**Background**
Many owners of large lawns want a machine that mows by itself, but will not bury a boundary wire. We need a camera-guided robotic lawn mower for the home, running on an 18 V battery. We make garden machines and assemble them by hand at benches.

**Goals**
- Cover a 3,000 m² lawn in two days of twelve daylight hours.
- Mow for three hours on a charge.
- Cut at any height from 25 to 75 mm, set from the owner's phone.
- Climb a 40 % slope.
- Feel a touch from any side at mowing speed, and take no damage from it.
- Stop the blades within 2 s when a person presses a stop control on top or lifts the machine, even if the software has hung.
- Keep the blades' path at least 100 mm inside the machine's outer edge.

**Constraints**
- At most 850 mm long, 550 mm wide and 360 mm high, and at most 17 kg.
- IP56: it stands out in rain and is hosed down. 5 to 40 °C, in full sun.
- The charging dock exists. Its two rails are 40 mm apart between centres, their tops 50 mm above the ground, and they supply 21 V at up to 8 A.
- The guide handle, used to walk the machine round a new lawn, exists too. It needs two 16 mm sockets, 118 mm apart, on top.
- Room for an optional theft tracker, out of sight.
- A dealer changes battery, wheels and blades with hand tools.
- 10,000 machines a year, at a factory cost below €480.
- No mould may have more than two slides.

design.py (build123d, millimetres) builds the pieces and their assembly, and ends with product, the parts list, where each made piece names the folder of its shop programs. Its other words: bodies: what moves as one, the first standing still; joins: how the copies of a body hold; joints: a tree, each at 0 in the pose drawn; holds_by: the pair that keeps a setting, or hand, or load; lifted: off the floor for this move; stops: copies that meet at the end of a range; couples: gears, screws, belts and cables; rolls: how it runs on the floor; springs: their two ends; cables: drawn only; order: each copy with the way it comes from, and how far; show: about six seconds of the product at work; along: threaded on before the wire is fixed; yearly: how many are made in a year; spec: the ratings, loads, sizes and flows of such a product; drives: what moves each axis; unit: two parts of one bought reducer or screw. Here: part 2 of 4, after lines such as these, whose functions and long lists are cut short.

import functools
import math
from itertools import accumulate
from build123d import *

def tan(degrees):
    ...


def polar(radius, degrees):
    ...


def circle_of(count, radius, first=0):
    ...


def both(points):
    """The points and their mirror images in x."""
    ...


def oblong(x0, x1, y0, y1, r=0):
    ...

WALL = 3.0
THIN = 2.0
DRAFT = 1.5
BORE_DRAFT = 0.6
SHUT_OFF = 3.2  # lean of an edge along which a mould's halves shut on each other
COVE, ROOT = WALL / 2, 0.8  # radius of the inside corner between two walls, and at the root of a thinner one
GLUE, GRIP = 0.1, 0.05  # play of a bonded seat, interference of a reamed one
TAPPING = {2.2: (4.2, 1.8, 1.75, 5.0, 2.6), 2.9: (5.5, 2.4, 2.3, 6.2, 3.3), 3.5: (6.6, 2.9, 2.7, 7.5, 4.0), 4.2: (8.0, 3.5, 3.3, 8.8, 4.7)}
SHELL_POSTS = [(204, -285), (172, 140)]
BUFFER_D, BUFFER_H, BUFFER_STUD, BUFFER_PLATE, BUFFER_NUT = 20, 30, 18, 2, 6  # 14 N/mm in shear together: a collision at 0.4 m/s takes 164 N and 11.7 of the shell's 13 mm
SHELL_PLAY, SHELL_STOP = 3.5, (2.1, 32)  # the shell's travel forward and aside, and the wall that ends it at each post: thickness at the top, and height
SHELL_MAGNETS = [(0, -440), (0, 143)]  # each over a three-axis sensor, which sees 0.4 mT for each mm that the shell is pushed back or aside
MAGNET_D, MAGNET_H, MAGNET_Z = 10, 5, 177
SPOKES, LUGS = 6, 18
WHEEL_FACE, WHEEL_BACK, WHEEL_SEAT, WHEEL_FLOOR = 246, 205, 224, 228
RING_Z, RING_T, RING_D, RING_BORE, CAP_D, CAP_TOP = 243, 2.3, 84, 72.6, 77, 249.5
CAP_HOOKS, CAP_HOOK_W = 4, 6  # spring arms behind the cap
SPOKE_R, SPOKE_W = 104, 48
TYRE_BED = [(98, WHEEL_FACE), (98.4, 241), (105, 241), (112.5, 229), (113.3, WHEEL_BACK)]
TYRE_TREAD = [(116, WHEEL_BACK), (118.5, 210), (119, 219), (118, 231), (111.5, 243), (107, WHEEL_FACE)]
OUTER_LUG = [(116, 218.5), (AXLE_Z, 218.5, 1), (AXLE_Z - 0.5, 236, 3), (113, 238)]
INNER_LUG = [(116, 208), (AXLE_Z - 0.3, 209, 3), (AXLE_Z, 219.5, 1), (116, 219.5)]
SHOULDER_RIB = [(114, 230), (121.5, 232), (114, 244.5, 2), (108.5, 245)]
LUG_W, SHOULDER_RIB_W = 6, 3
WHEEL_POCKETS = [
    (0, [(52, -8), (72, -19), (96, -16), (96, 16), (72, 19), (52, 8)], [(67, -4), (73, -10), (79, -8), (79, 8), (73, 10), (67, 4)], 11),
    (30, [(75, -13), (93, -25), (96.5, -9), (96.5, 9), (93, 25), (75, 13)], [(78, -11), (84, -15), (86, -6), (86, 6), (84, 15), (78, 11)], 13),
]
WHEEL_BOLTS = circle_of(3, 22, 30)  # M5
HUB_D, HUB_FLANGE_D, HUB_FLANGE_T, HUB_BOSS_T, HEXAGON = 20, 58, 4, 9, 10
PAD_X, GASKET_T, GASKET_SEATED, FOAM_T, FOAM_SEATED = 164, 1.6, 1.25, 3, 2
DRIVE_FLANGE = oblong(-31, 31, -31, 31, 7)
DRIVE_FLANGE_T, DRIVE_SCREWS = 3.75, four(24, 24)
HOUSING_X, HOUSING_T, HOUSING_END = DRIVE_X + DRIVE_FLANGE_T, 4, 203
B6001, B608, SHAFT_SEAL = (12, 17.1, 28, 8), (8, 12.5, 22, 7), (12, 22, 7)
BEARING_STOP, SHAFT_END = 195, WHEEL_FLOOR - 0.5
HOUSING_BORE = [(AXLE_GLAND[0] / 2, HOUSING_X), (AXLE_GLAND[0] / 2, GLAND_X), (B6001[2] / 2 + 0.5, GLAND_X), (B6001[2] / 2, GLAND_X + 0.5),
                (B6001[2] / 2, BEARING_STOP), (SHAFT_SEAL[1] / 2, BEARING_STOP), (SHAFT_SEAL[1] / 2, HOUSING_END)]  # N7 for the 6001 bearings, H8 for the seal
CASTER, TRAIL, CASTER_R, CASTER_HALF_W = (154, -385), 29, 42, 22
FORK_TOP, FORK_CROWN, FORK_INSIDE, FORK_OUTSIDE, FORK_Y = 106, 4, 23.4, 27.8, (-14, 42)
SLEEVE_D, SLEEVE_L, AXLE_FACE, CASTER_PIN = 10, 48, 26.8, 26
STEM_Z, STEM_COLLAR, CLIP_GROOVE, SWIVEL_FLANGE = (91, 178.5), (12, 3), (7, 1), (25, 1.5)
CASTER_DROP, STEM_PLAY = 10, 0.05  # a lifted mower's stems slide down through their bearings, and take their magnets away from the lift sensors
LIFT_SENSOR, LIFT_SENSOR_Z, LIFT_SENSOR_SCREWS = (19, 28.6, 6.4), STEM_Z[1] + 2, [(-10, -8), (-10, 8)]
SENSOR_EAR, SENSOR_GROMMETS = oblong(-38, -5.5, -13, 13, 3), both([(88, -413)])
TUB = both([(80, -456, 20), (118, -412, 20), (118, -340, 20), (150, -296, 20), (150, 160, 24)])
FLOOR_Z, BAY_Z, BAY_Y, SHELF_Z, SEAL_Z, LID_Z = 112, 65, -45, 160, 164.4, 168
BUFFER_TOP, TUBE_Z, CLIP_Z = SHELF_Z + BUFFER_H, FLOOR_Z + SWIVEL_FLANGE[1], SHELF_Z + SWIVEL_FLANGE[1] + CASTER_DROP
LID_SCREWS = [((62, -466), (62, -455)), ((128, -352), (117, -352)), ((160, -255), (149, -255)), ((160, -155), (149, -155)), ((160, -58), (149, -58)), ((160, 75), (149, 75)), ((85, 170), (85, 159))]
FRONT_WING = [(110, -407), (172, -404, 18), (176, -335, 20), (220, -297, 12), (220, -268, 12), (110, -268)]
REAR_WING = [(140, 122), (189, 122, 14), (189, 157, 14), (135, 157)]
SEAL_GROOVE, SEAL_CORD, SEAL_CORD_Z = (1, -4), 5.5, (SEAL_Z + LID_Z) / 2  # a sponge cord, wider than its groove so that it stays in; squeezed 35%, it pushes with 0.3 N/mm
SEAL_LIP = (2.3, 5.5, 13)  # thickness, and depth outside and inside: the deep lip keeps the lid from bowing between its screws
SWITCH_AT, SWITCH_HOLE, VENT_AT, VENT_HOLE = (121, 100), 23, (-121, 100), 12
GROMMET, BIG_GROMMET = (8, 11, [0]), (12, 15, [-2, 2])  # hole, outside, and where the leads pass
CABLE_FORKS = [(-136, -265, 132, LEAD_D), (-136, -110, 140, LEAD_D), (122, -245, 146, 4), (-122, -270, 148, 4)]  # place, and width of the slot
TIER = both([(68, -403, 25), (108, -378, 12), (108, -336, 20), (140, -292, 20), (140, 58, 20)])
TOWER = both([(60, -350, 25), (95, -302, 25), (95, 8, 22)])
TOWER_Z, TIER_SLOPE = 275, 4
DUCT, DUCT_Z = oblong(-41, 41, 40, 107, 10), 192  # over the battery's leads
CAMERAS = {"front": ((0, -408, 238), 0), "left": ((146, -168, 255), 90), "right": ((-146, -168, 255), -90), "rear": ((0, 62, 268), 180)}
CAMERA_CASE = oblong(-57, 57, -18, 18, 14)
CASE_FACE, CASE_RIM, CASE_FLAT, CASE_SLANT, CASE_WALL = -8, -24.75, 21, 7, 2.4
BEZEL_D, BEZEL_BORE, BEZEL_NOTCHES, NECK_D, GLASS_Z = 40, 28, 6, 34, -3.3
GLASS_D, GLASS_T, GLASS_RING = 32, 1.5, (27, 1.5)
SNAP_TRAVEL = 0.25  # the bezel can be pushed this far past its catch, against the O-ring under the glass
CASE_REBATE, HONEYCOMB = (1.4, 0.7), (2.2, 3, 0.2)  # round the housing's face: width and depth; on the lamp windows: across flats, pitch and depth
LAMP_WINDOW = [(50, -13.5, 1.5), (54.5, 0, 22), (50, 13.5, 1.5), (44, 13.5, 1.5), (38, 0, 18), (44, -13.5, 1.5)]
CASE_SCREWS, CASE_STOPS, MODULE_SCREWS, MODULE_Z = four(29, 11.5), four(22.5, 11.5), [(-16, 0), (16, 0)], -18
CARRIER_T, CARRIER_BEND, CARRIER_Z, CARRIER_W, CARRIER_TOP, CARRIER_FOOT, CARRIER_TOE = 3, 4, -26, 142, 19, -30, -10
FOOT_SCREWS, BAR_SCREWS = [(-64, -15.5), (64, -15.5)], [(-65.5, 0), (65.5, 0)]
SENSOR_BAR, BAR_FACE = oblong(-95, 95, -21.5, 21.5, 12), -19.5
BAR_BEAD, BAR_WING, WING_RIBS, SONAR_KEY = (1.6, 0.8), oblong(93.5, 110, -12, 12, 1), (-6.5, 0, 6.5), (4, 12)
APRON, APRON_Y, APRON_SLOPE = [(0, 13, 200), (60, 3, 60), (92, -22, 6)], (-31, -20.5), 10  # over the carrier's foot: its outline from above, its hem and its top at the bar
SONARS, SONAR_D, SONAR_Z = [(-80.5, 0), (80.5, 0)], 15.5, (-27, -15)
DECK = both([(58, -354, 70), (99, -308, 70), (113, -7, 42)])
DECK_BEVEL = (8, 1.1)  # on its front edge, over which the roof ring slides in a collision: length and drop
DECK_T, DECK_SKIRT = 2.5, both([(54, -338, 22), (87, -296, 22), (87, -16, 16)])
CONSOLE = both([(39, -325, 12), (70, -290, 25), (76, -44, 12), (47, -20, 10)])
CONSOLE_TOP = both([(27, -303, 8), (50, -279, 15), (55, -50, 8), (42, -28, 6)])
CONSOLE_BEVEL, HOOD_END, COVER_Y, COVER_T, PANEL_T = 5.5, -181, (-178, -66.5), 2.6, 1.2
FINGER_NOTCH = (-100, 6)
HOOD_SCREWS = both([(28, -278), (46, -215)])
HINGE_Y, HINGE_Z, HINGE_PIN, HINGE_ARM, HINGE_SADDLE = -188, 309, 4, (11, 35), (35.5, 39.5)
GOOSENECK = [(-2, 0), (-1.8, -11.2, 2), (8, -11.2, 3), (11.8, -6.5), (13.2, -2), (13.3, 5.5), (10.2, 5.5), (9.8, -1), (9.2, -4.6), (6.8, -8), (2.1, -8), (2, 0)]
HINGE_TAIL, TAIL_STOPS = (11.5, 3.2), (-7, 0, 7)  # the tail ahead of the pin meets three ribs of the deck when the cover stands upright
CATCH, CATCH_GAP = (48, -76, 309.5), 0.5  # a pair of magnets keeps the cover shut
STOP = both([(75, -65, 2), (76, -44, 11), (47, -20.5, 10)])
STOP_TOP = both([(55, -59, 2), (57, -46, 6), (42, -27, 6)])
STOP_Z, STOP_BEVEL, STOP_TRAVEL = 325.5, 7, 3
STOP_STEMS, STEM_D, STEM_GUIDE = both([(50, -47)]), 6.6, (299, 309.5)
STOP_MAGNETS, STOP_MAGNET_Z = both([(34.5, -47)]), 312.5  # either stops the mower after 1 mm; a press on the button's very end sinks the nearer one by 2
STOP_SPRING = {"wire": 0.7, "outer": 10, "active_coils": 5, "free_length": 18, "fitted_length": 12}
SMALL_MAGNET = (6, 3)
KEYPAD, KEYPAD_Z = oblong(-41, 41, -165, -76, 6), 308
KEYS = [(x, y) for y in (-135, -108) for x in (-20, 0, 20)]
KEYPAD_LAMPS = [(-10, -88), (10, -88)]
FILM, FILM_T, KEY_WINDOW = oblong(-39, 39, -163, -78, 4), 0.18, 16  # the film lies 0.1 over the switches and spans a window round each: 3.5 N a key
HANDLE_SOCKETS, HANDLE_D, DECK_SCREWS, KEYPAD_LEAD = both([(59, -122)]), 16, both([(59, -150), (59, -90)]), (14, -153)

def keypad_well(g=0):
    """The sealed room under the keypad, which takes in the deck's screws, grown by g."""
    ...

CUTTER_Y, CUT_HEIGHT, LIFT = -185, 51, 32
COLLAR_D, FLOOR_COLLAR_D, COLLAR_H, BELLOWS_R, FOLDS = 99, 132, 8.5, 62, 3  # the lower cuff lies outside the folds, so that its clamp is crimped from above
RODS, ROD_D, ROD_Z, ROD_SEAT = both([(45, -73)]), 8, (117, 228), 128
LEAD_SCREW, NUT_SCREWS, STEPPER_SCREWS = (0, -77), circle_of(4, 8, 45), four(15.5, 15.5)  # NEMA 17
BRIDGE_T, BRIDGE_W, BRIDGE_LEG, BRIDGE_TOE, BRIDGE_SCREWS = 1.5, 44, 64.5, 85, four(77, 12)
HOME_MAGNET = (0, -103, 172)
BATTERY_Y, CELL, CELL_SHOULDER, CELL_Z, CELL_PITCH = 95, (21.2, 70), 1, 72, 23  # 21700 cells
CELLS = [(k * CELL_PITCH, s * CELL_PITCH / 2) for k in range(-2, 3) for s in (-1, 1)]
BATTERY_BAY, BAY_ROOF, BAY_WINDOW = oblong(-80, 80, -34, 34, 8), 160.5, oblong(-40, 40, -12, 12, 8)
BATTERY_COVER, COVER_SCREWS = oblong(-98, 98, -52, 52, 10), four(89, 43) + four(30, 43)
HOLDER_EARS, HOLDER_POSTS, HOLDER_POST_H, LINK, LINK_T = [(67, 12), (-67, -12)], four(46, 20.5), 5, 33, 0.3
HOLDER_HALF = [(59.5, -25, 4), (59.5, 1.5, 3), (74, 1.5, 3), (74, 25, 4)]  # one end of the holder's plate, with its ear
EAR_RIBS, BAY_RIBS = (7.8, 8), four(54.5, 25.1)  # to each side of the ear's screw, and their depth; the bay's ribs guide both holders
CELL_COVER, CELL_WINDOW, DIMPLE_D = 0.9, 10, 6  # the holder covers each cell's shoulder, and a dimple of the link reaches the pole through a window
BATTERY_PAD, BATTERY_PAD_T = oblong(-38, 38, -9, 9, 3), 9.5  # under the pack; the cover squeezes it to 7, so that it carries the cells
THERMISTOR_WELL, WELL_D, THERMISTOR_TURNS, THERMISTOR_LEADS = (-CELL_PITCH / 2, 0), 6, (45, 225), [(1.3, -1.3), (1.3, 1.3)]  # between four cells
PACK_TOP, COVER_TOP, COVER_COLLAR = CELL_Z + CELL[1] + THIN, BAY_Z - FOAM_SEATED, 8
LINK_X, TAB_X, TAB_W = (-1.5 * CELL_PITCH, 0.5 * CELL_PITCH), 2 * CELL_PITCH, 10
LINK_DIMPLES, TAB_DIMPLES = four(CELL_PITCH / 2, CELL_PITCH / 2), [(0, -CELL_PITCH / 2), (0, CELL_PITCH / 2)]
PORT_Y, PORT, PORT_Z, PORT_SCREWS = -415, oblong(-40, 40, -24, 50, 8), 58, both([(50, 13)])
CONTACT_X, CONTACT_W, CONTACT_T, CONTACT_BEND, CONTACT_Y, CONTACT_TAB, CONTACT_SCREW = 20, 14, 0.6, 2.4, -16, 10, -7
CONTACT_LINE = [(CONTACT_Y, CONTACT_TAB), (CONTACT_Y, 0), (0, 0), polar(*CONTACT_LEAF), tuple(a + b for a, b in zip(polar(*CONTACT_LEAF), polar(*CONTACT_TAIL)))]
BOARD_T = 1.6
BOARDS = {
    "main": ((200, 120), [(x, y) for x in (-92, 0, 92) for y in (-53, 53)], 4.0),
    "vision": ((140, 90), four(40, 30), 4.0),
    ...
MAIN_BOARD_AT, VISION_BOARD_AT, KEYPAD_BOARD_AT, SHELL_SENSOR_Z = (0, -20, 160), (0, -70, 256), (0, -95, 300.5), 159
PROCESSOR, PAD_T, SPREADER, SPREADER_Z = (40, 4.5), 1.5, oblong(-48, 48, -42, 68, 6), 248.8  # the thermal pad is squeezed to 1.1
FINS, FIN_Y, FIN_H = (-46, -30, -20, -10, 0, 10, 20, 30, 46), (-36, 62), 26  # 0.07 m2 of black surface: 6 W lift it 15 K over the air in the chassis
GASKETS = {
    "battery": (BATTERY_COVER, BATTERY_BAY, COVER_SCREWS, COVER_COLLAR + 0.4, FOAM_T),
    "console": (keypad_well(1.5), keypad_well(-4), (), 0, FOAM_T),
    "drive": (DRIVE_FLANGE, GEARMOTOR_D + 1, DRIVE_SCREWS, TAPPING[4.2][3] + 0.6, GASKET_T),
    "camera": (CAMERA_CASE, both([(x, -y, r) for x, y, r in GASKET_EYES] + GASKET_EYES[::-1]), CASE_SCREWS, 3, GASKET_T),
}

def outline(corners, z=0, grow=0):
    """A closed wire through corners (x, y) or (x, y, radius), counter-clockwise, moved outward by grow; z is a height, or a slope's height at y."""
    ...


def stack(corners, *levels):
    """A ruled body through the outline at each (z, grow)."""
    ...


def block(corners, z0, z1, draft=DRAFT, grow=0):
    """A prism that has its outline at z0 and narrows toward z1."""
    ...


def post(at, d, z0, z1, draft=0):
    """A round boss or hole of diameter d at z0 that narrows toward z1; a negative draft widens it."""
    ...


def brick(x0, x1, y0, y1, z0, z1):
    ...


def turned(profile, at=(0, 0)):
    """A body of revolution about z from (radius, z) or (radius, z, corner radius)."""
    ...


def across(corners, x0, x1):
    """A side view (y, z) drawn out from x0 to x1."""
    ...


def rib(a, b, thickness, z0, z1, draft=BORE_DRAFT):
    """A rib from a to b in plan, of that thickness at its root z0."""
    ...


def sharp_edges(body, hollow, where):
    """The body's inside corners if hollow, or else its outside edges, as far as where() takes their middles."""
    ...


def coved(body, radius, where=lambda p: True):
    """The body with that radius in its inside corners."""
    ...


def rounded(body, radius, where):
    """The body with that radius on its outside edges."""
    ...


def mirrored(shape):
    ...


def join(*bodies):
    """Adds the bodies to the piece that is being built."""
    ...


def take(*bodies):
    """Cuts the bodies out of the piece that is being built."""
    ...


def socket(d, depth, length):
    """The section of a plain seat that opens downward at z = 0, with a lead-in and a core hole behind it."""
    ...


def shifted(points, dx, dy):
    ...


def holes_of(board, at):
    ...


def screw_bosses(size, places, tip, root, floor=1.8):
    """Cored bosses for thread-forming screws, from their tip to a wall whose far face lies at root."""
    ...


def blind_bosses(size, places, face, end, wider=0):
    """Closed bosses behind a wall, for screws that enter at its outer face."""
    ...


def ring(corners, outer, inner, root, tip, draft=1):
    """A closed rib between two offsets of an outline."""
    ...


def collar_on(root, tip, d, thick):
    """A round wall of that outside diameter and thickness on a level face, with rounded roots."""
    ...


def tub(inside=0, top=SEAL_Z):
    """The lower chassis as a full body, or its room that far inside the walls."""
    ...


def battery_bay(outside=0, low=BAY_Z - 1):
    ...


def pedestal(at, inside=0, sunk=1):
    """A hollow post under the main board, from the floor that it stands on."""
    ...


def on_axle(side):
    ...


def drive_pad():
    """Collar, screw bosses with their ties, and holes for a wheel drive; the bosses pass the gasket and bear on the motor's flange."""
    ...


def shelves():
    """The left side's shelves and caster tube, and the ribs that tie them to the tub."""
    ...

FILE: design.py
def shell_stop(x, y):
    """A wall ahead and inboard of a left post: the post's top plate meets it before the shell can touch a camera or a tyre."""
    (thick, height), r = SHELL_STOP, BUFFER_D / 2 + SHELL_PLAY
    plan, top, root = oblong(x - r, x + r, y - r, y + 3 * r, r - 1), SHELF_Z + height, SHELF_Z - 0.2
    reach = [(x, y), (x, y + r), (x - 2 * r, y + r), (x - 2 * r, y - 2 * r), (x + 2 * r, y - 2 * r)]
    return (block(plan, top, root, -BORE_DRAFT, thick) - block(plan, top, root, BORE_DRAFT)) & block(reach, root, top)


def outriggers():
    """The rims under the left side's shelves, the shell's stops on them, and its lid screw lugs."""
    low = SHELF_Z - WALL
    rims = [ring(wing, -0.4, -2.8, low + 1, low - 14) for wing in (FRONT_WING, REAR_WING)]
    lugs = [body for at, wall in LID_SCREWS for body in (post(at, TAPPING[4.2][3] + 0.3, SHELF_Z - 0.5, SHELF_Z - 10, 1), post(at, TAPPING[4.2][3] + 0.3, SHELF_Z - 0.5, LID_Z, 1), rib(wall, at, 3, SHELF_Z - 0.2, SHELF_Z - 9))]
    return rims + lugs + [shell_stop(*p) for p in SHELL_POSTS]


def lead_ins(places, d, low=None, high=None):
    """The moulded chamfers at the ends of holes that are reamed to d."""
    cone = turned([(0, -0.1), (d / 2 + 0.5, -0.1), (d / 2 - 0.6, 1), (0, 1)])
    return [Pos(*p, z) * Rot(X=turn) * cone for p in places for z, turn in ((low, 0), (high, 180)) if z]


def cable_fork(x, y, z, slot):
    return rib((x - 6, y), (x + 6, y), 2.6, FLOOR_Z + 1, z + 6) - block(oblong(x - slot / 2, x + slot / 2, y - 3, y + 3), z - 3.5, z + 7, -BORE_DRAFT)


def chassis_moulding():
    """The lower chassis before the seats of swivel bearings and guide rods are reamed."""
    floor, spindle, (collar, pad, pad_holes) = FLOOR_Z + WALL, (0, CUTTER_Y), drive_pad()
    board, rods = holes_of("main", MAIN_BOARD_AT), shifted(RODS, *spindle)
    hull = coved(tub().fuse(*shelves(), *map(mirrored, shelves()), on_axle(1) * collar, on_axle(-1) * collar), COVE)
    room = rounded(tub(WALL, SEAL_Z + 2).cut(battery_bay(WALL), *[pedestal(p) for p in board]), COVE, lambda p: p.Z < SHELF_Z)
    with BuildPart() as chassis:
        join(hull, *outriggers(), *map(mirrored, outriggers()), *[on_axle(side) * body for side in (1, -1) for body in pad])
        take(room)
        join(Pos(*spindle) * collar_on(floor, floor + COLLAR_H, FLOOR_COLLAR_D, 2.7))
        join(*[Pos(*spindle) * rib(polar(FLOOR_COLLAR_D / 2 + 8, a), polar(reach, a), 2.2, floor - 1, floor + 6) for a, reach in ((0, 147), (25, 162), (60, 140), (120, 140), (155, 162), (180, 147), (205, 160), (335, 160))])
        join(*[rib((-x, y), (x, y), 2.2, floor - 1, floor + 6) for x, y in ((128, -320), (115, -370))], *[rib((x, -320), (x, -395), 2.2, floor - 1, floor + 5.5) for x in (-75, 0, 75)])
        take(battery_bay(), *[pedestal(p, 2.8, -1) for p in board])
        take(post(spindle, COLLAR_D - 5, FLOOR_Z - 1, floor + 1))
        join(*[(Pos(0, BATTERY_Y) * rib((x, y), (x, 2 * y), 3.2, BAY_ROOF + 1, CELL_Z - 3)) & battery_bay(WALL / 2) for x, y in BAY_RIBS])
        join(*[post(p, ROD_D + 6, ROD_SEAT, FLOOR_Z + 1, -1) for p in rods], *[Pos(*p) * rib((-13, 0), (13, 0), 2.2, floor - 1, ROD_SEAT - 3) for p in rods])
        join(*[cable_fork(*fork) for fork in CABLE_FORKS])
        take(*lead_ins(rods, ROD_D, high=ROD_SEAT), *lead_ins(both([CASTER]), B608[2], TUBE_Z, SHELF_Z))
        screw_bosses(3.5, board, MAIN_BOARD_AT[2], MAIN_BOARD_AT[2] - 13.8)
        screw_bosses(3.5, shifted(BRIDGE_SCREWS, 0, CUTTER_Y + LEAD_SCREW[1]), ROD_SEAT, FLOOR_Z, 2.5)
        screw_bosses(2.9, holes_of("hall", (0, CUTTER_Y + HOME_MAGNET[1])), ROD_SEAT, FLOOR_Z, 2.5)
        screw_bosses(4.2, shifted(HOLDER_EARS, 0, BATTERY_Y), PACK_TOP, BAY_ROOF + WALL, 2.5)
        blind_bosses(4.2, shifted(COVER_SCREWS, 0, BATTERY_Y), BAY_Z, BAY_Z + 15.5)
        blind_bosses(3.5, shifted(PORT_SCREWS, 0, PORT_Y), FLOOR_Z, FLOOR_Z + 13.5)
        take(*[on_axle(side) * hole for side in (1, -1) for hole in pad_holes])
        take(*[post(p, TAPPING[4.2][2], LID_Z + 1, SHELF_Z - 8, BORE_DRAFT) for p in both([at for at, _ in LID_SCREWS])], *[post(p, 6.6, SHELF_Z + 1, SHELF_Z - 5) for p in both(SHELL_POSTS)])
        take(post(SWITCH_AT, SWITCH_HOLE, BAY_Z - 1, BAY_Z + 4), post(VENT_AT, VENT_HOLE, BAY_Z - 1, BAY_Z + 4), post((0, PORT_Y), BIG_GROMMET[0], FLOOR_Z - 1, floor + 1))
        take(Pos(0, BATTERY_Y) * block(BAY_WINDOW, BAY_ROOF - 1, BAY_ROOF + 4))
    return chassis.part


def make_lower_chassis():
    r, floor = (ROD_D - GRIP) / 2, ROD_Z[0] - 1
    with BuildPart() as chassis:
        join(chassis_moulding())
        take(*[post(p, B608[2] - GRIP, TUBE_Z, SHELF_Z) for p in both([CASTER])])
        take(*[turned([(0, floor - r / tan(59)), (r, floor), (r, ROD_SEAT), (0, ROD_SEAT)], p) for p in shifted(RODS, 0, CUTTER_Y)])
    return chassis.part


def make_main_seal():
    path = outline(TUB, SEAL_CORD_Z, -WALL / 2)
    with BuildPart() as seal:
        with BuildSketch(Plane(path @ 0, x_dir=(0, 0, 1), z_dir=path % 0)):
            Circle(SEAL_CORD / 2)
        sweep(path=path)
    return seal.part


def tier_z(y):
    """The ledge on which the cameras stand rises to the rear with the roof."""
    return 227 + y * tan(TIER_SLOPE)


def tier(plate, inside=0):
    """The ledge, tower and duct of the upper chassis on a plate, as a full body or as the room that far inside."""
    slope = across([(-500, tier_z(-500) - inside), (100, tier_z(100) - inside), (100, 300), (-500, 300)], -200, 200)
    low = LID_Z + 1 - inside
    steps = block(TIER, low, 240, grow=-inside) - slope, block(TOWER, 185, TOWER_Z - inside, grow=-inside), block(DUCT, low, DUCT_Z - inside, grow=-inside)
    return coved(plate.fuse(*[rounded(step, COVE + WALL - inside, lambda p: p.Z > 190 - inside) for step in steps]), COVE + inside)


def at_camera(side):
    at, turn = CAMERAS[side]
    return Pos(*at) * Rot(Z=turn) * Rot(X=90)


def camera_point(side, x, y, z):
    return tuple(round(v, 2) for v in (at_camera(side) * Pos(x, y, z)).position)


def ledge_grommets():
    """Where the leads of the cameras and sonars pass the ledge."""
    spots = [camera_point(side, 0, 0, -43) for side in CAMERAS] + [camera_point("front", x, 0, -43) for x, _ in SONARS]
    return [Pos(x, y, tier_z(y)) * Rot(X=TIER_SLOPE) for x, y, _ in spots]


def camera_feet(side):
    return [camera_point(side, x, CARRIER_FOOT, z) for x, z in FOOT_SCREWS]


def make_upper_chassis():
    (outer, inner), (lip, depth, deep), top = SEAL_GROOVE, SEAL_LIP, LID_Z + WALL
    ears = [body for at, wall in LID_SCREWS for body in (post(at, 13, LID_Z, top), rib(wall, at, 13, LID_Z, top, 0))]
    ears += [Pos(*CASTER) * (block(SENSOR_EAR, LID_Z, top, 0) - post((0, 0), 17, LID_Z, top)).solid()]
    feet = [p for side in CAMERAS for p in camera_feet(side)]
    with BuildPart() as lid:
        add(tier(block(TUB, LID_Z, top, 0, outer + lip + 0.3)).fuse(*ears, *map(mirrored, ears)))
        join(*[rib((-120, y), (120, y), 2.2, top - 1, top + 4) for y in (80, 115)], *[rib((x, 56), (x, 140), 2.2, top - 1, top + 3.8) for x in (-110, -55, 55, 110)])
        take(tier(block(TUB, LID_Z - WALL, LID_Z, 0, 30), WALL))
        join(ring(TUB, outer + lip, outer, LID_Z + 1, LID_Z - depth), ring(TUB, inner, inner - lip, LID_Z + 1, LID_Z - deep))
        join(*[post(p, TAPPING[2.9][3], p[2], min(tier_z(p[1]) - 1.5, p[2] - 9.5), -1) for p in feet])
        take(*[post(p, TAPPING[2.9][2], p[2] + 1, min(tier_z(p[1]), p[2] - 7.7), BORE_DRAFT) for p in feet])
        screw_bosses(3.5, holes_of("vision", VISION_BOARD_AT), VISION_BOARD_AT[2], TOWER_Z, 2.5)
        screw_bosses(2.9, [p for at in SHELL_MAGNETS for p in holes_of("hall", at)], SHELL_SENSOR_Z, top)
        screw_bosses(2.9, both(shifted(LIFT_SENSOR_SCREWS, *CASTER)), LIFT_SENSOR_Z, LID_Z, WALL)
        take(*[post(p, TAPPING[4.2][4], LID_Z - 1, top + 1) for p in both([at for at, _ in LID_SCREWS])], post(KEYPAD_LEAD, 12, TOWER_Z - 4, TOWER_Z + 1))
        take(*[post(p, TAPPING[3.5][4], TOWER_Z - 4, TOWER_Z + 1) for p in DECK_SCREWS])
        take(*[place * post((0, 0), GROMMET[0], 1, -4) for place in ledge_grommets()], *[post(p, GROMMET[0], LID_Z - 1, top + 1) for p in SENSOR_GROMMETS])
    return lid.part


# ---------------------------------------------------------------- battery and charge port

def make_cell_holder():
    """The cells' ends stand at z = 0; the same piece, turned over, holds their other ends."""
    d, depth, (aside, deep), (x, y) = CELL[0] + GLUE, 13, EAR_RIBS, HOLDER_EARS[0]
    first, *others = [post(p, d + 3.6, 0, -depth, 1) for p in CELLS]
    with BuildPart() as holder:
        with BuildSketch():
            add(Face(outline(HOLDER_HALF + [(-a, -b, r) for a, b, r in HOLDER_HALF])))
        extrude(amount=THIN)
        join(coved(first.fuse(*others), THIN / 2))
        join(*round_the(2, *[rib((x - 13, y + dy), (x + 4.5, y + dy), 1.8, 0, -deep, 1) for dy in (-aside, aside)]))
        fillet(sharp_edges(holder.solid(), True, lambda p: True), ROOT)
        take(*[turned([(0, -depth - 1), (d / 2 + 0.4, -depth - 1), (d / 2, -3), (d / 2, 0, ROOT), (0, 0)], p) for p in CELLS])
        take(*[post(p, hole, 0, THIN) for hole, places in ((TAPPING[4.2][4], HOLDER_EARS), (WELL_D, [THERMISTOR_WELL]), (CELL_WINDOW, CELLS)) for p in places])
        with BuildSketch(Plane.XY.offset(CELL_COVER)):
            with Locations(*[(x, 0) for x in LINK_X]):
                RectangleRounded(LINK + 1, LINK + 1, 4.5)
            with Locations((TAB_X, 0)):
                RectangleRounded(TAB_W + 1, LINK + 1, 2.5)
        extrude(amount=THIN, mode=Mode.SUBTRACT)
        screw_bosses(2.2, HOLDER_POSTS, THIN + HOLDER_POST_H, 0.5, 0.6)
    return holder.part


def add_dimples(places):
    """Embosses a strip that lies on z = 0 down to the cells' poles."""
    cone = lambda p, z: post(p, DIMPLE_D, z - CELL_COVER, z, -45)
    join(*[cone(p, 0) for p in places])
    take(*[cone(p, LINK_T) for p in places])


def make_cell_link():
    with BuildPart() as link:
        with BuildSketch():
            RectangleRounded(LINK, LINK, 4)
            Circle(2, mode=Mode.SUBTRACT)
        extrude(amount=LINK_T)
        add_dimples(LINK_DIMPLES)
    return link.part


def make_cell_tab():
    with BuildPart() as tab:
        with BuildSketch():
            RectangleRounded(TAB_W, LINK, 2)
            Circle(1.5, mode=Mode.SUBTRACT)
        extrude(amount=LINK_T)
        add_dimples(TAB_DIMPLES)
    return tab.part


def make_battery_pad():
    with BuildPart() as pad:
        extrude(Face(outline(BATTERY_PAD)), BATTERY_PAD_T)
    return pad.part


def make_battery_cover():
    low = COVER_TOP - WALL
    with BuildPart() as cover:
        add(block(BATTERY_COVER, low, COVER_TOP, 0))
        join(ring(BATTERY_BAY, -0.6, -2.6, COVER_TOP - 1, COVER_TOP + 4.5), ring(BATTERY_COVER, -0.3, -2.3, low + 1, low - 3.5))
        join(*[rib((x, -50.5), (x, 50.5), THIN, low + 1, low - 3) for x in (-60, 0, 60)], rib((-96.5, 0), (96.5, 0), THIN, low + 1, low - 2.8))
        join(*[post(p, COVER_COLLAR, COVER_TOP - 1, BAY_Z, 1) for p in COVER_SCREWS])
        take(*[post(p, TAPPING[4.2][4], low - 1, BAY_Z + 1) for p in COVER_SCREWS])
    return cover.part


def gasket(outside, inside, holes, hole, thickness):
    """A flat gasket from z = 0 up; inside is an outline or a diameter."""
    with BuildPart() as flat:
        with BuildSketch():
            add(Face(outline(outside)))
            add(Face(outline(inside)), mode=Mode.SUBTRACT) if isinstance(inside, list) else Circle(inside / 2, mode=Mode.SUBTRACT)
            for at in holes:
                with Locations(at):
                    Circle(hole / 2, mode=Mode.SUBTRACT)
        extrude(amount=thickness)
    return flat.part


def make_battery_gasket():
    return gasket(*GASKETS["battery"])


def make_drive_gasket():
    return gasket(*GASKETS["drive"])


def make_console_gasket():
    return gasket(*GASKETS["console"])


def make_camera_gasket():
    return gasket(*GASKETS["camera"])


def port_cup(inside=0):
    """The charge holder's cup as a full body, or the room that far inside it."""
    return rounded(block(PORT, FLOOR_Z + (1 if inside else -1), PORT_Z + inside, grow=-inside), COVE + 2.5 - inside, lambda p: p.Z < FLOOR_Z - 40)


def make_charge_holder():
    screws = both([(CONTACT_X, CONTACT_SCREW)])
    with BuildPart() as holder:
        add(coved(port_cup().fuse(block(oblong(-58, 58, PORT[0][1] - 2, PORT[1][1] + 2, 9), FLOOR_Z, FLOOR_Z - WALL, 0)), COVE))
        take(port_cup(2.5))
        blind_bosses(2.9, screws, PORT_Z, PORT_Z + 11.5)
        take(*[post(p, TAPPING[3.5][4], FLOOR_Z + 1, FLOOR_Z - 4) for p in PORT_SCREWS])
        take(*[brick(x - CONTACT_W / 2 - 0.2, x + CONTACT_W / 2 + 0.2, CONTACT_Y - 0.2, CONTACT_Y + CONTACT_T + CONTACT_BEND + 0.1, PORT_Z - 1, PORT_Z + 3) for x, _ in screws])
    return holder.part


def strip(corners, thickness, radius):
    """The edge view of a bent strip whose bends have that inside radius; corners run along its right-hand face."""
    points = [Vector(*c) for c in corners]
    ways = [(b - a).normalized() for a, b in zip(points, points[1:])]
    lefts = [Vector(-w.Y, w.X) * thickness for w in ways]
    near, far = [tuple(points[0])[:2]], [tuple(points[0] + lefts[0])[:2]]
    for p, come, go, a, b in zip(points[1:], ways, ways[1:], lefts, lefts[1:]):
        left = come.cross(go).Z > 0
        near.append((p.X, p.Y, radius + thickness * left))
        far.append((*tuple(p + (a + b) / (1 + come.dot(go)))[:2], radius + thickness * (not left)))
    return near + [tuple(points[-1])[:2], tuple(points[-1] + lefts[-1])[:2]] + far[::-1]


def make_charge_contact():
    with BuildPart() as contact:
        add(across(strip(CONTACT_LINE, CONTACT_T, CONTACT_BEND), -CONTACT_W / 2, CONTACT_W / 2))
        with Locations((0, CONTACT_SCREW, CONTACT_T)):
            Hole(TAPPING[2.9][4] / 2)
    return contact.part


# ---------------------------------------------------------------- boards

def bare_board(name):
    size, holes, d = BOARDS[name]
    with BuildPart() as board:
        with BuildSketch():
            Rectangle(*size)
            with Locations(*holes):
                Circle(d / 2, mode=Mode.SUBTRACT)
        extrude(amount=BOARD_T)
    return board.part


def make_main_board():
    return bare_board("main")


def make_vision_board():
    return bare_board("vision")


def make_keypad_board():
    return bare_board("keypad")


def make_pack_board():
    return bare_board("pack")


def make_hall_board():
    return bare_board("hall")


def make_heat_spreader():
    low, holes = SPREADER_Z - WALL, BOARDS["vision"][1]
    with BuildPart() as spreader:
        add(block(SPREADER, low, SPREADER_Z, 0))
        join(*[post(p, 8, VISION_BOARD_AT[2] - BOARD_T, SPREADER_Z - 1, -3) for p in holes])
        join(ring(oblong(-17.1, 17.1, -17.1, 17.1), 2.2, 0, SPREADER_Z - 0.5, SPREADER_Z + 0.7, 3))  # locates the thermal pad
        join(*[rib((x, FIN_Y[0]), (x, FIN_Y[1]), 3.2, low + 1, low - FIN_H, DRAFT) for x in FINS])
        take(*[post(p, TAPPING[3.5][4], VISION_BOARD_AT[2], low - 1, -3) for p in holes])
    return spreader.part


# ---------------------------------------------------------------- cameras

def slanted(depth):
    """All that lies in front of the camera housing's face, taken that deep."""
    drop = (80 - CASE_FLAT) * tan(CASE_SLANT)
    face = [(-80, CASE_FACE - depth - drop), (-CASE_FLAT, CASE_FACE - depth), (CASE_FLAT, CASE_FACE - depth), (80, CASE_FACE - depth - drop), (80, 20), (-80, 20)]
    return Solid.extrude(Face(Plane.XZ * outline(face, -40)), (0, -80, 0))


def camera_case(inside=0, low=CASE_RIM):
    return block(CAMERA_CASE, low, 0, grow=-inside) - slanted(inside)


def make_camera_housing():
    r, top, groove, (ring_d, cord) = NECK_D / 2, GLASS_Z - SNAP_TRAVEL, GLASS_Z - 1.15, GLASS_RING
    window, opening = block(LAMP_WINDOW, -20, 0, 0, 0.1) & slanted(PANEL_T), block(LAMP_WINDOW, -16.5, 0, 0, -1.4)
    neck = [(r - 5.5, CASE_FACE - 1), (r, CASE_FACE - 1), (r, -5.7), (r + 0.33, -5.7), (r + 0.33, -5), (r - 0.2, top), (ring_d / 2 + cord + 0.4, top), (ring_d / 2 + cord + 0.4, groove), (ring_d / 2 - 0.1, groove), (ring_d / 2 - 0.1, top), (r - 5.5, top)]
    rebate = (block(CAMERA_CASE, CASE_RIM, 0, 0, 1) - block(CAMERA_CASE, CASE_RIM, 0, grow=-CASE_REBATE[0])) & slanted(CASE_REBATE[1])
    with BuildPart() as housing:
        add(camera_case() - camera_case(CASE_WALL, CASE_RIM - 0.5))
        take(*rebate.cut(brick(-CASE_FLAT - 0.5, CASE_FLAT + 0.5, -30, 30, CASE_RIM, 1)).solids())
        join(turned(neck))
        take(post((0, 0), 2 * r - 10.9, -12, 0, -1), window, opening, Rot(Z=180) * window, Rot(Z=180) * opening)
        join(*[post(p, 2.6, CARRIER_Z, CASE_FACE - 1.5, -1) for p in CASE_STOPS])  # they bear on the carrier and set the gasket's squeeze
        screw_bosses(2.9, CASE_SCREWS, CASE_RIM, CASE_FACE - 1.3)
        screw_bosses(2.2, MODULE_SCREWS, MODULE_Z, CASE_FACE)
    return housing.part


def make_lamp_window():
    (flats, pitch, depth), field = HONEYCOMB, Face(outline(LAMP_WINDOW, grow=-1.5))
    grid = [(LAMP_WINDOW[-1][0] + i * pitch * math.sqrt(3) / 2, (j + i % 2 / 2) * pitch) for i in range(-2, 5) for j in range(-5, 5)]
    with BuildPart() as window:
        add((block(LAMP_WINDOW, -20, 0, 0) & slanted(PANEL_T - 0.05)) - slanted(-0.1))
        take(*(Compound([Pos(*p) * hexagon(flats, -20, 0) for p in grid if field.is_inside(p)]) & slanted(depth - 0.1)).solids())
    return window.part


def make_lens_bezel():
    r, neck, glass, foot = BEZEL_D / 2, NECK_D / 2, GLASS_Z + GLASS_T, CASE_FACE + SNAP_TRAVEL
    with BuildPart() as bezel:
        add(turned([(neck + 0.3, foot), (r, foot), (r - 0.2, -1), (r - 1.2, 0), (BEZEL_BORE / 2 + 1.2, 0), (BEZEL_BORE / 2, glass + 0.5), (BEZEL_BORE / 2, glass), (GLASS_D / 2 + 0.3, glass), (GLASS_D / 2 + 0.4, GLASS_Z + 0.1), (neck + 0.3, GLASS_Z + 0.1), (neck + 0.35, -5.72), (neck + 0.02, -5.72), (neck + 0.02, -7)]))
        take(*[Rot(Z=360 * k / BEZEL_NOTCHES) * block([(r - 1.1, -4.5), (r + 2, -7), (r + 2, 7), (r - 1.1, 4.5)], 1, -5.5) for k in range(BEZEL_NOTCHES)])
    return bezel.part


def make_camera_carrier():
    back = CARRIER_Z - CARRIER_T
    with BuildPart() as carrier:
        add(across(strip([(CARRIER_FOOT, CARRIER_TOE), (CARRIER_FOOT, back), (CARRIER_TOP, back)], CARRIER_T, CARRIER_BEND), -CARRIER_W / 2, CARRIER_W / 2))
        with Locations(Plane.XY.offset(CARRIER_Z)):
            Hole(GROMMET[0] / 2)
            with Locations(*CASE_SCREWS):
                Hole(TAPPING[2.9][4] / 2)
            with Locations(*BAR_SCREWS):
                Hole(3 / 2)  # tapped M3
        with BuildSketch(Plane.XZ.offset(-CARRIER_FOOT)):
            with Locations(*FOOT_SCREWS):
                Circle(TAPPING[2.9][4] / 2)
        extrude(amount=-CARRIER_T, mode=Mode.SUBTRACT)
    return carrier.part

def apron(inside=0):
    """The sensor bar's apron as a full body, or the room that far inside it, which is open below and behind."""
    (hem, top), more = APRON_Y, bool(inside)
    corners = both([*APRON, (APRON[-1][0] + 0.3, CARRIER_Z - 2 * inside)])
    plan = Solid.extrude(Face(Plane.ZX * outline([(z, x, *r) for x, z, *r in corners], hem - more, -inside)), (0, 30, 0))
    return plan & across([(hem - 2, -40), *((top - inside + (BAR_FACE - z) * tan(APRON_SLOPE), z) for z in (-40, 20)), (hem - 2, 20)], -120, 120)


def make_sensor_bar():
    (bead, proud), (key, reach), back = BAR_BEAD, SONAR_KEY, CARRIER_Z + THIN
    wing = block(BAR_WING, CARRIER_Z, back, 0).fuse(*[rib((BAR_WING[2][0], y), (BAR_WING[0][0] - 1, y), THIN, back - 0.5, back + 3, DRAFT) for y in WING_RIBS])
    with BuildPart() as bar:
        add(apron() - rounded(apron(THIN), THIN / 2, lambda p: p.Y > APRON_Y[0] and p.Z > CARRIER_Z))
        join(block(SENSOR_BAR, CARRIER_Z, BAR_FACE), wing, mirrored(wing), ring(SENSOR_BAR, -0.4, -0.4 - bead, BAR_FACE - 0.5, BAR_FACE + proud, 5))
        take(rounded(block(SENSOR_BAR, CARRIER_Z - 1, BAR_FACE - THIN, grow=-THIN), THIN / 2, lambda p: p.Z > CARRIER_Z))
        join(*[rib((x, y), (x, y + reach), key, BAR_FACE - 0.5, BAR_FACE + 2, 3) for x, y in SONARS])
        join(*[post(p, SONAR_D + 4, SONAR_Z[1] - 0.5, BAR_FACE - 1, -3) for p in SONARS], *[post(p, 7, CARRIER_Z, BAR_FACE - 1, -1) for p in BAR_SCREWS])
        take(block(CAMERA_CASE, BAR_FACE + 1, BAR_FACE - THIN - 1, 0, 0.3), *[post(p, SONAR_D + GLUE, -30, 0) for p in SONARS])
        take(*[post(p, SONAR_D + GLUE, BAR_FACE + 1.5, 0, -1) for p in SONARS], *[post(p, 3.4, BAR_FACE + 0.1, -30, -1) for p in BAR_SCREWS])
    return bar.part


# ---------------------------------------------------------------- console

def deck_z(y):
    return 312.5 + 0.085 * y


def hood_z(y):
    return 315.3 + 0.118 * (y - HOOD_END)


def cover_z(y):
    return 315.3 + 0.076 * (y - HOOD_END)


def raised(slope, by):
    return lambda y: slope(y) + by


def over(slope, by=0):
    """All that lies above a slope."""
    return across([(-500, slope(-500) + by), (100, slope(100) + by), (100, 450), (-500, 450)], -250, 250)


def bevelled(foot, crown, base, top, bevel, inside=0):
    """An upright rim with a broad bevel and a flat top, or the room that far inside it."""
    levels = [outline(foot, raised(base, -bool(inside)), -inside), outline(foot, raised(top, -bevel - 0.75 * inside), -inside - 0.4), outline(crown, raised(top, -inside), -0.17 * inside)]
    return Solid.make_loft(levels, True)


def hood_body(inside=0):
    return bevelled(CONSOLE, CONSOLE_TOP, deck_z, hood_z, CONSOLE_BEVEL, inside)


def cover_body(inside=0):
    return bevelled(CONSOLE, CONSOLE_TOP, deck_z, cover_z, CONSOLE_BEVEL, inside)


def stop_body(inside=0):
    """The stop button as a full body, or the room that far inside it, whose upright corners are rounder."""
    foot, crown = ([(x, y, max(r, 5) if inside else r) for x, y, r in plan] for plan in (STOP, STOP_TOP))
    return bevelled(foot, crown, raised(deck_z, STOP_TRAVEL), lambda y: STOP_Z, STOP_BEVEL, inside)


def between_y(y0, y1):
    """A slice across the console, its ends drafted; y0 and y1 hold at the hinge's height."""
    lean = 30 * tan(SHUT_OFF)
    return across([(y0 - lean, HINGE_Z - 30), (y1 + lean, HINGE_Z - 30), (y1 - lean, HINGE_Z + 30), (y0 + lean, HINGE_Z + 30)], -100, 100)


def deck_wells(grow=0):
    """The sockets for the teaching handle."""
    r, floor = HANDLE_D / 2 + grow, TOWER_Z + FOAM_SEATED + DECK_T - grow
    return [turned([(0, floor), (r, floor, ROOT + grow), (r + (330 - floor) * tan(1), 330), (0, 330)], p) for p in HANDLE_SOCKETS]


def keypad_pad(inside=0):
    return block(KEYPAD, KEYPAD_Z - inside, deck_z(KEYPAD[0][1]) - 1 - inside, -DRAFT, -inside - 0.3)


def hood_seat(at):
    return deck_z(at[1]) - DECK_T - 0.6


def make_console_deck():
    top, (guide_low, guide_top) = deck_z(0), STEM_GUIDE
    toe, heel, (d, h) = HINGE_Y - 24, KEYPAD[0][1] + 3, SMALL_MAGNET
    saddle = across([(toe, deck_z(toe) - 1), (heel, deck_z(heel) - 1), (heel - 0.2, KEYPAD_Z - 0.5), (HINGE_Y + 7, HINGE_Z + 1.3), (HINGE_Y - 7, HINGE_Z + 1.3), (toe + 0.1, deck_z(toe) + 1)], 0, 50)
    saddle &= block(oblong(*HINGE_SADDLE, toe - 5, heel + 5), deck_z(toe) - 2, HINGE_Z + 2, BORE_DRAFT)
    stops = [rib((x, HINGE_Y + HINGE_TAIL[1]), (x, heel - 1.5), 2.2, deck_z(HINGE_Y) - 0.4, HINGE_Z - 8) for x in TAIL_STOPS]
    slot = across([(HINGE_Y - 2.15, HINGE_Z - 2.15, 2), (HINGE_Y + 2.15, HINGE_Z - 2.15, 2), (HINGE_Y + 2.3, HINGE_Z + 5), (HINGE_Y - 2.3, HINGE_Z + 5)], -50, 50)
    nose, (length, drop) = DECK[0][1], DECK_BEVEL
    with BuildPart() as deck:
        add(stack(DECK, (raised(deck_z, -DECK_T), 0), (deck_z, 0)))
        take(across([(nose - length, deck_z(nose - length) - 2 * drop), (nose + 2 * length, deck_z(nose + 2 * length) + drop), (nose - length, top)], -100, 100))
        walls = [ring(DECK_SKIRT, 0.4, -2.1, top, TOWER_Z, BORE_DRAFT), ring(keypad_well(), 0.3, -2.4, top, TOWER_Z + FOAM_SEATED, BORE_DRAFT), *deck_wells(DECK_T)]
        join(*[body - over(deck_z, -1) for body in walls], keypad_pad() & over(deck_z, -1))
        fillet(sharp_edges(deck.solid(), True, lambda p: True), ROOT)
        hanging = [post(p, STEM_D + 4.4, guide_low, top, -1) for p in STOP_STEMS] + [post(p, 9, hood_seat(p), top, -1) for p in HOOD_SCREWS]
        join(*[body - over(deck_z, -1) for body in hanging])
        join(saddle - slot, mirrored(saddle) - slot, *[post(p, STEM_D + 4.6, guide_top, guide_top - 2.5, -1) for p in STOP_STEMS])
        join(stack(CONSOLE, (raised(deck_z, -1), 2.5), (raised(deck_z, 2.5), 2.1)) - stack(CONSOLE, (raised(deck_z, -2), 0.6), (raised(deck_z, 3), 0.8)))
        join(*stops, post(CATCH, d + 4, CATCH[2], deck_z(CATCH[1]) - 1, -1))
        take(rounded(keypad_pad(DECK_T), ROOT, lambda p: p.Z > KEYPAD_Z - WALL), *deck_wells(), post(CATCH, d + GLUE, CATCH[2] - h, CATCH[2] + 1, -BORE_DRAFT))
        board = holes_of("keypad", KEYPAD_BOARD_AT)
        screw_bosses(2.2, [p for p in board if p[1] < KEYPAD[1][1]], KEYPAD_BOARD_AT[2], KEYPAD_Z)
        screw_bosses(2.2, [p for p in board if p[1] > KEYPAD[1][1]], KEYPAD_BOARD_AT[2], deck_z(board[-1][1]) - 0.3)
        take(*[post(p, d, KEYPAD_Z - 3, KEYPAD_Z + 1) for d, places in ((KEY_WINDOW, KEYS), (3, KEYPAD_LAMPS)) for p in places])
        for p in DECK_SCREWS:
            screw_bosses(3.5, [p], TOWER_Z, deck_z(p[1]) - 0.3)
        take(*[post(p, 4, TOWER_Z, TOWER_Z + 5) for p in HANDLE_SOCKETS], *[post(p, TAPPING[2.9][4], hood_seat(p) - 1, hood_seat(p) + 5) for p in HOOD_SCREWS])
        take(*[post(p, STEM_D + 0.4, guide_low - 1, guide_top + 1, -BORE_DRAFT) for p in STOP_STEMS])
    return deck.part


def panel_body(grow, depth):
    return stack(CONSOLE_TOP, (raised(hood_z, -depth), grow - 1), (raised(hood_z, grow * 10), grow - 1))


def make_console_hood():
    with BuildPart() as hood:
        add(hood_body() - rounded(hood_body(2.8), COVE, lambda p: p.Z > deck_z(p.Y)))
        join(*[(post(p, TAPPING[2.9][3], deck_z(p[1]) - 1, hood_z(p[1]) - 2.2, -1) & over(deck_z)) for p in HOOD_SCREWS])
        take(panel_body(0.15, PANEL_T + 0.05), *[post(p, TAPPING[2.9][2], deck_z(p[1]) - 2, hood_z(p[1]) - 2.9, BORE_DRAFT) for p in HOOD_SCREWS])
        add(between_y(-400, HOOD_END), mode=Mode.INTERSECT)
    return hood.part


def make_phone_panel():
    with BuildPart() as pane:
        add(panel_body(0, PANEL_T))
        add(between_y(-400, HOOD_END), mode=Mode.INTERSECT)
    return pane.part


def gooseneck(corners, grow=0):
    """That section about the hinge, as wide as the left gooseneck, whose sides lean."""
    sides = block(oblong(*HINGE_ARM, HINGE_Y - 20, HINGE_Y + 20), HINGE_Z + 12, HINGE_Z - 12, SHUT_OFF, 12 * tan(SHUT_OFF) + grow)
    return across(shifted(corners, HINGE_Y, HINGE_Z), 0, 2 * HINGE_ARM[1]) & sides


def cover_hinge():
    """The cover's two goosenecks, the tail between them and the pin."""
    arm, half, (length, thick), end = gooseneck(GOOSENECK), HINGE_ARM[1] - 0.5, HINGE_TAIL, HINGE_SADDLE[1] + 1
    tail = block(oblong(-half, half, HINGE_Y - length, HINGE_Y + 1.2), HINGE_Z, HINGE_Z - thick)
    return arm.fuse(mirrored(arm), tail, Pos(0, HINGE_Y, HINGE_Z) * Rot(Y=90) * post((0, 0), HINGE_PIN + 0.05, -end, end))


def finger_notch(grow=0):
    start, height = FINGER_NOTCH[0] - grow, FINGER_NOTCH[1] + grow
    return across([(start - 1, deck_z(start) - 1), (0, deck_z(0) - 1), (0, deck_z(0) + height), (start, deck_z(start) + height)], -120, 120)


def make_keypad_cover():
    (x, y, z), (d, h) = CATCH, SMALL_MAGNET
    with BuildPart() as cover:
        add(cover_body() - rounded(cover_body(COVER_T), COVE, lambda p: p.Z > deck_z(p.Y)))
        add(between_y(*COVER_Y), mode=Mode.INTERSECT)
        take(finger_notch())
        join(cover_hinge(), post(CATCH, d + 3.4, z + CATCH_GAP, cover_z(y) - 1.2, -1))
        take(Pos(x, y, z + CATCH_GAP) * turned(socket(d + GLUE, h, cover_z(y) - COVER_T + 0.2 - z - CATCH_GAP)))
    return cover.part


def make_stop_button():
    seat, z, room = STEM_GUIDE[1] + STOP_SPRING["fitted_length"], STOP_MAGNET_Z, stop_body(2.3)
    with BuildPart() as button:
        add(stop_body() - room.fillet(ROOT, room.edges().group_by(Axis.Z)[-1]))
        join(*[body for p in STOP_STEMS for body in (post(p, STOP_SPRING["outer"] + 0.5, seat, STOP_Z - 1.8, -1), post(p, STEM_D, STEM_GUIDE[0], STOP_Z - 2, -BORE_DRAFT))], *[post(p, MAGNET_D + 3.4, z, STOP_Z - 1, -1) for p in STOP_MAGNETS])
        take(*[post(p, TAPPING[2.9][2] + 0.1, STEM_GUIDE[0] - 0.1, STOP_Z - 2.6, BORE_DRAFT) for p in STOP_STEMS])
        take(*[post(p, d, z - 0.1, top, 1) for p in STOP_MAGNETS for d, top in ((MAGNET_D + 3 * GLUE, z + MAGNET_H), (MAGNET_D - 0.5, STOP_Z - 2.3))])
    return button.part


def make_stop_spring():
    with BuildPart() as spring:
        Cylinder(STOP_SPRING["outer"] / 2, STOP_SPRING["fitted_length"], align=(Align.CENTER, Align.CENTER, Align.MIN))
        Hole(STOP_SPRING["outer"] / 2 - STOP_SPRING["wire"])
    return spring.part


def make_keypad_film():
    with BuildPart() as film:
        extrude(Face(outline(FILM)), FILM_T)
    return film.part


# ---------------------------------------------------------------- wheels and their drives

def round_the(count, *bodies):
    return [Rot(Z=360 * k / count) * body for k in range(count) for body in bodies]


def wheel_pockets(grow=0):
    top = WHEEL_FACE + 0.3
    return round_the(SPOKES, *[Rot(Z=turn) * Solid.make_loft([outline(floor, top - depth - grow, 0.45 * grow), outline(mouth, top, 1.35 * grow)], True) for turn, mouth, floor, depth in WHEEL_POCKETS])


def spoke_tips(inside=0):
    """The spokes' ends, which key the tyre, or the room that far inside them."""
    tip = [(90, -SPOKE_W / 2 - 0.5), (SPOKE_R - 2.5, -SPOKE_W / 2 + 0.5, 1.5), (SPOKE_R + 1.5, 0, 100), (SPOKE_R - 2.5, SPOKE_W / 2 - 0.5, 1.5), (90, SPOKE_W / 2 + 0.5)]
    return round_the(SPOKES, block(tip, WHEEL_FACE - inside, TYRE_BED[1][1] - 1 - 1.5 * inside, -DRAFT, -inside))


def wheel_room(more=0):
    """The hollow behind the wheel's face, grown by more."""
    m = more
    return turned([(0, WHEEL_BACK - 2), (110.5 + m, WHEEL_BACK - 2), (109.7 + m, 228.3 + m / 2), (103.4 + m / 2, 238.2 + m), (95.7 + m, 238.2 + m), (95.2 + m, WHEEL_FACE - 2.8 + m), (72, WHEEL_FACE - 2.8 + m), (44, RING_Z - 2.8 + m), (38.9 - m, RING_Z - 2.8 + m), (38.4 - m, WHEEL_SEAT + m), (0, WHEEL_SEAT + m)]).fuse(*spoke_tips(2.8 - m)).cut(*wheel_pockets(2.8 - m))


@functools.cache
def make_wheel():
    well = [(44, RING_Z), (36.1, RING_Z), (35.5, 240.3), (35.5, 238.6), (36, 238.6), (35.8, WHEEL_FLOOR), (0, WHEEL_FLOOR)]  # its bead catches the cap
    ribs = round_the(2 * SPOKES, rib((36, 0), (115, 0), 2.2, WHEEL_FACE, WHEEL_BACK + 8))
    with BuildPart() as wheel:
        add(turned([(0, WHEEL_BACK), *TYRE_BED[::-1], (72, WHEEL_FACE), *well]).fuse(*spoke_tips()))
        take(*wheel_pockets())
        take(wheel_room().cut(*ribs))
        take(post((0, 0), HUB_D + 0.2, WHEEL_SEAT - 1, WHEEL_FLOOR + 1), *[post(p, 5.5, WHEEL_SEAT - 1, WHEEL_FLOOR + 1) for p in WHEEL_BOLTS])
    return wheel.part


def make_tyre():
    lug = lambda section, width: Solid.extrude(Face(Plane.XZ * outline(section, -width / 2)), (0, -width, 0))
    with BuildPart() as tyre:
        add(turned(TYRE_BED + TYRE_TREAD))
        take(*spoke_tips())
        join(*round_the(LUGS, lug(OUTER_LUG, LUG_W).fuse(lug(SHOULDER_RIB, SHOULDER_RIB_W)), Rot(Z=180 / LUGS) * lug(INNER_LUG, LUG_W)))
    return tyre.part


def skirted_cap():
    """The cap with the section of its hooks all round."""
    seat = RING_Z + RING_T
    skirt = [(33.3, seat, COVE), (33.5, 234), (35, 234), (35.9, 237.5), (35.9, 238.15), (35.35, 238.7), (35.45, RING_Z - 0.2), (35.9, RING_Z + 0.3), (35.9, seat, ROOT)]  # the bead snaps behind the wheel's, and its 45 degree back lets it be prised out
    return turned([(0, CAP_TOP - 2.2), (30.5, CAP_TOP - 2.2), *skirt, (CAP_D / 2, seat), (CAP_D / 2, seat + 0.7), (31.5, CAP_TOP, 4), (0, CAP_TOP)])


def make_wheel_cap():
    seat = RING_Z + RING_T
    hook = Rot(Z=180 / CAP_HOOKS) * block(oblong(CAP_D / 4, CAP_D, -CAP_HOOK_W / 2, CAP_HOOK_W / 2), seat, WHEEL_FLOOR)
    with BuildPart() as cap:
        add(skirted_cap())
        take(post((0, 0), CAP_D + 2, WHEEL_FLOOR, seat).cut(*round_the(CAP_HOOKS, hook)))
    return cap.part


def make_cap_ring():
    with BuildPart() as trim:
        add(turned([(RING_BORE / 2, RING_Z), (RING_D / 2, RING_Z), (RING_D / 2, RING_Z + RING_T, 1.2), (RING_BORE / 2, RING_Z + RING_T, ROOT)]))
    return trim.part


def hub_casting(low, high, face, way, flange_d, bosses):
    """A die-cast hub: barrel, flange with its face at that height, and a boss behind each screw; way points from the face into the flange."""
    mid = face + way * HUB_FLANGE_T / 2
    with BuildPart() as casting:
        join(post((0, 0), HUB_D, mid, low, 1), post((0, 0), HUB_D, mid, high, 1), post((0, 0), flange_d, mid, face, 2), post((0, 0), flange_d, mid, face + way * HUB_FLANGE_T, 2))
        join(*[post(p, 10, face + way * HUB_BOSS_T, mid, -3) for p in bosses])
        take(brick(flange_d / 2 - 0.8, flange_d, -10, 10, low, high))  # flat for the gate
    return casting.part


def wheel_hub_casting():
    return hub_casting(WHEEL_BACK, WHEEL_FLOOR, WHEEL_SEAT, -1, HUB_FLANGE_D, WHEEL_BOLTS)


def hexagon(flats, z0, z1):
    return block(circle_of(6, flats / math.sqrt(3)), z0, z1, 0)


def make_wheel_hub():
    with BuildPart() as hub:
        add(wheel_hub_casting())
        take(hexagon(HEXAGON, WHEEL_BACK, WHEEL_FLOOR), *[post(p, 5, WHEEL_SEAT, WHEEL_BACK) for p in WHEEL_BOLTS])  # tapped M5
    return hub.part


def housing_casting(stock=0):
    """The axle housing before it is bored, with that much stock on its flange."""
    top = HOUSING_X + HOUSING_T
    gusset = Solid.extrude(Face(Plane.XZ * outline([(16, top - 1), (29, top - 1), (16, BEARING_STOP)], -3)), (0, -6, 0)) & rib((0, 0), (40, 0), 3.6, top - 1, BEARING_STOP, 2)
    with BuildPart() as casting:
        add(block(DRIVE_FLANGE, HOUSING_X - stock, top, 2, stock * tan(2)))
        join(turned([(0, top - 1), (18.3, top - 1), (17.6, BEARING_STOP + 3, 2), (14.6, BEARING_STOP + 3, 1), (14.4, HOUSING_END), (0, HOUSING_END)]), *round_the(4, gusset))
        take(*[post(p, TAPPING[4.2][4], top + 0.1, HOUSING_X - 2, -3) for p in DRIVE_SCREWS])
    return casting.part


def make_axle_housing():
    with BuildPart() as housing:
        add(housing_casting())
        take(turned([(0, HOUSING_X), *HOUSING_BORE, (0, HOUSING_END)]))
    return housing.part


# ---------------------------------------------------------------- casters

def fork_moulding():
    """The caster fork before the stem's seat is reamed."""
    low, (front, rear), lean = FORK_TOP - FORK_CROWN, FORK_Y, (FORK_TOP - FORK_CROWN - 25) * tan(BORE_DRAFT)
    side = across([(front + 0.3, low + 1), (front + 0.6, low - 9, 6), (TRAIL - 7, 31, 10), (rear - 2, 31, 10), (rear - 0.3, low + 1)], 0, 40)
    leg = side & Solid.extrude(Face(Plane.XZ * outline([(FORK_INSIDE + lean, 25), (FORK_OUTSIDE - lean, 25), (FORK_OUTSIDE, low + 1), (FORK_INSIDE, low + 1)], -60)), (0, -120, 0))
    axle = Pos(0, TRAIL, CASTER_R) * Rot(Y=90)
    with BuildPart() as fork:
        add(block(oblong(-FORK_OUTSIDE - 0.2, FORK_OUTSIDE + 0.2, front, rear, 1), low, FORK_TOP, 0))
        join(leg, mirrored(leg), *[rib((-25, y), (25, y), 2.8, low + 1, low - 8, 1) for y in (front + 2.5, 0, 16, rear - 2.5)])
        join(post((0, 0), B608[0] + 7.5, FORK_TOP - 2, STEM_Z[0], 1), post((0, 0), B608[0] + 7.5, FORK_TOP - 2, FLOOR_Z - STEM_COLLAR[1], 1))
        take(axle * post((0, 0), 6.4, -40, 40), *[axle * post((0, 0), 13, s * AXLE_FACE, s * 40) for s in (1, -1)])
    return fork.part


def make_caster_fork():
    with BuildPart() as fork:
        add(fork_moulding())
        take(post((0, 0), B608[0], STEM_Z[0], FLOOR_Z))
    return fork.part


def caster_dome(inside=0):
    r, side = CASTER_R - inside, CASTER_HALF_W - inside
    arc = Edge.make_three_point_arc(*[(math.sqrt(r * r - z * z), 0, z) for z in (0, side / 2, side)])
    ends = [arc @ 1, Vector(0, 0, side), Vector(0, 0, 0), arc @ 0]
    return Solid.revolve(Face(Wire([arc, *(Edge.make_line(a, b) for a, b in zip(ends, ends[1:]))])), 360, Axis.Z)


def make_caster_half():
    """Two of these are welded face to face; the pin of each enters the socket of the other."""
    with BuildPart() as half:
        add(caster_dome() - caster_dome(2.8).cut(*round_the(6, rib((0, 0), (50, 0), 2.2, CASTER_HALF_W, 1.5)), *[post((x, 0), 6.6, 0, CASTER_HALF_W, -1) for x in (-CASTER_PIN, CASTER_PIN)]))
        join(post((0, 0), SLEEVE_D + 5.6, 0, CASTER_HALF_W - 1, -1), post((0, 0), SLEEVE_D + 5, CASTER_HALF_W + 1.4, CASTER_HALF_W - 1, -3))
        take(post((0, 0), SLEEVE_D + 0.25, CASTER_HALF_W + 2, -1, -BORE_DRAFT), post((-CASTER_PIN, 0), 3.2, -0.1, CASTER_HALF_W - 3, BORE_DRAFT))
        join(post((CASTER_PIN, 0), 3, 0.5, -2.5, 2))
        take(post((CASTER_PIN, 0), 3.2, CASTER_HALF_W + 1, 2.5, 1))
    return half.part


def stem_line(stock=0):
    """The caster stem's section without its groove, with that much stock on the shank."""
    foot, shank, pocket, (collar, thick), (low, high) = B608[0] / 2 + 0.03, (B608[0] - STEM_PLAY) / 2 + stock, (SMALL_MAGNET[0] + GLUE) / 2, STEM_COLLAR, STEM_Z
    return [(0, low), (foot - 0.6, low), (foot, low + 1), (foot, FLOOR_Z - thick), (collar / 2, FLOOR_Z - thick), (collar / 2, FLOOR_Z), (shank, FLOOR_Z), (shank, high - 0.6), (shank - stock - 0.35, high),
            (pocket, high), (pocket, high - SMALL_MAGNET[1]), (0, high - SMALL_MAGNET[1])]
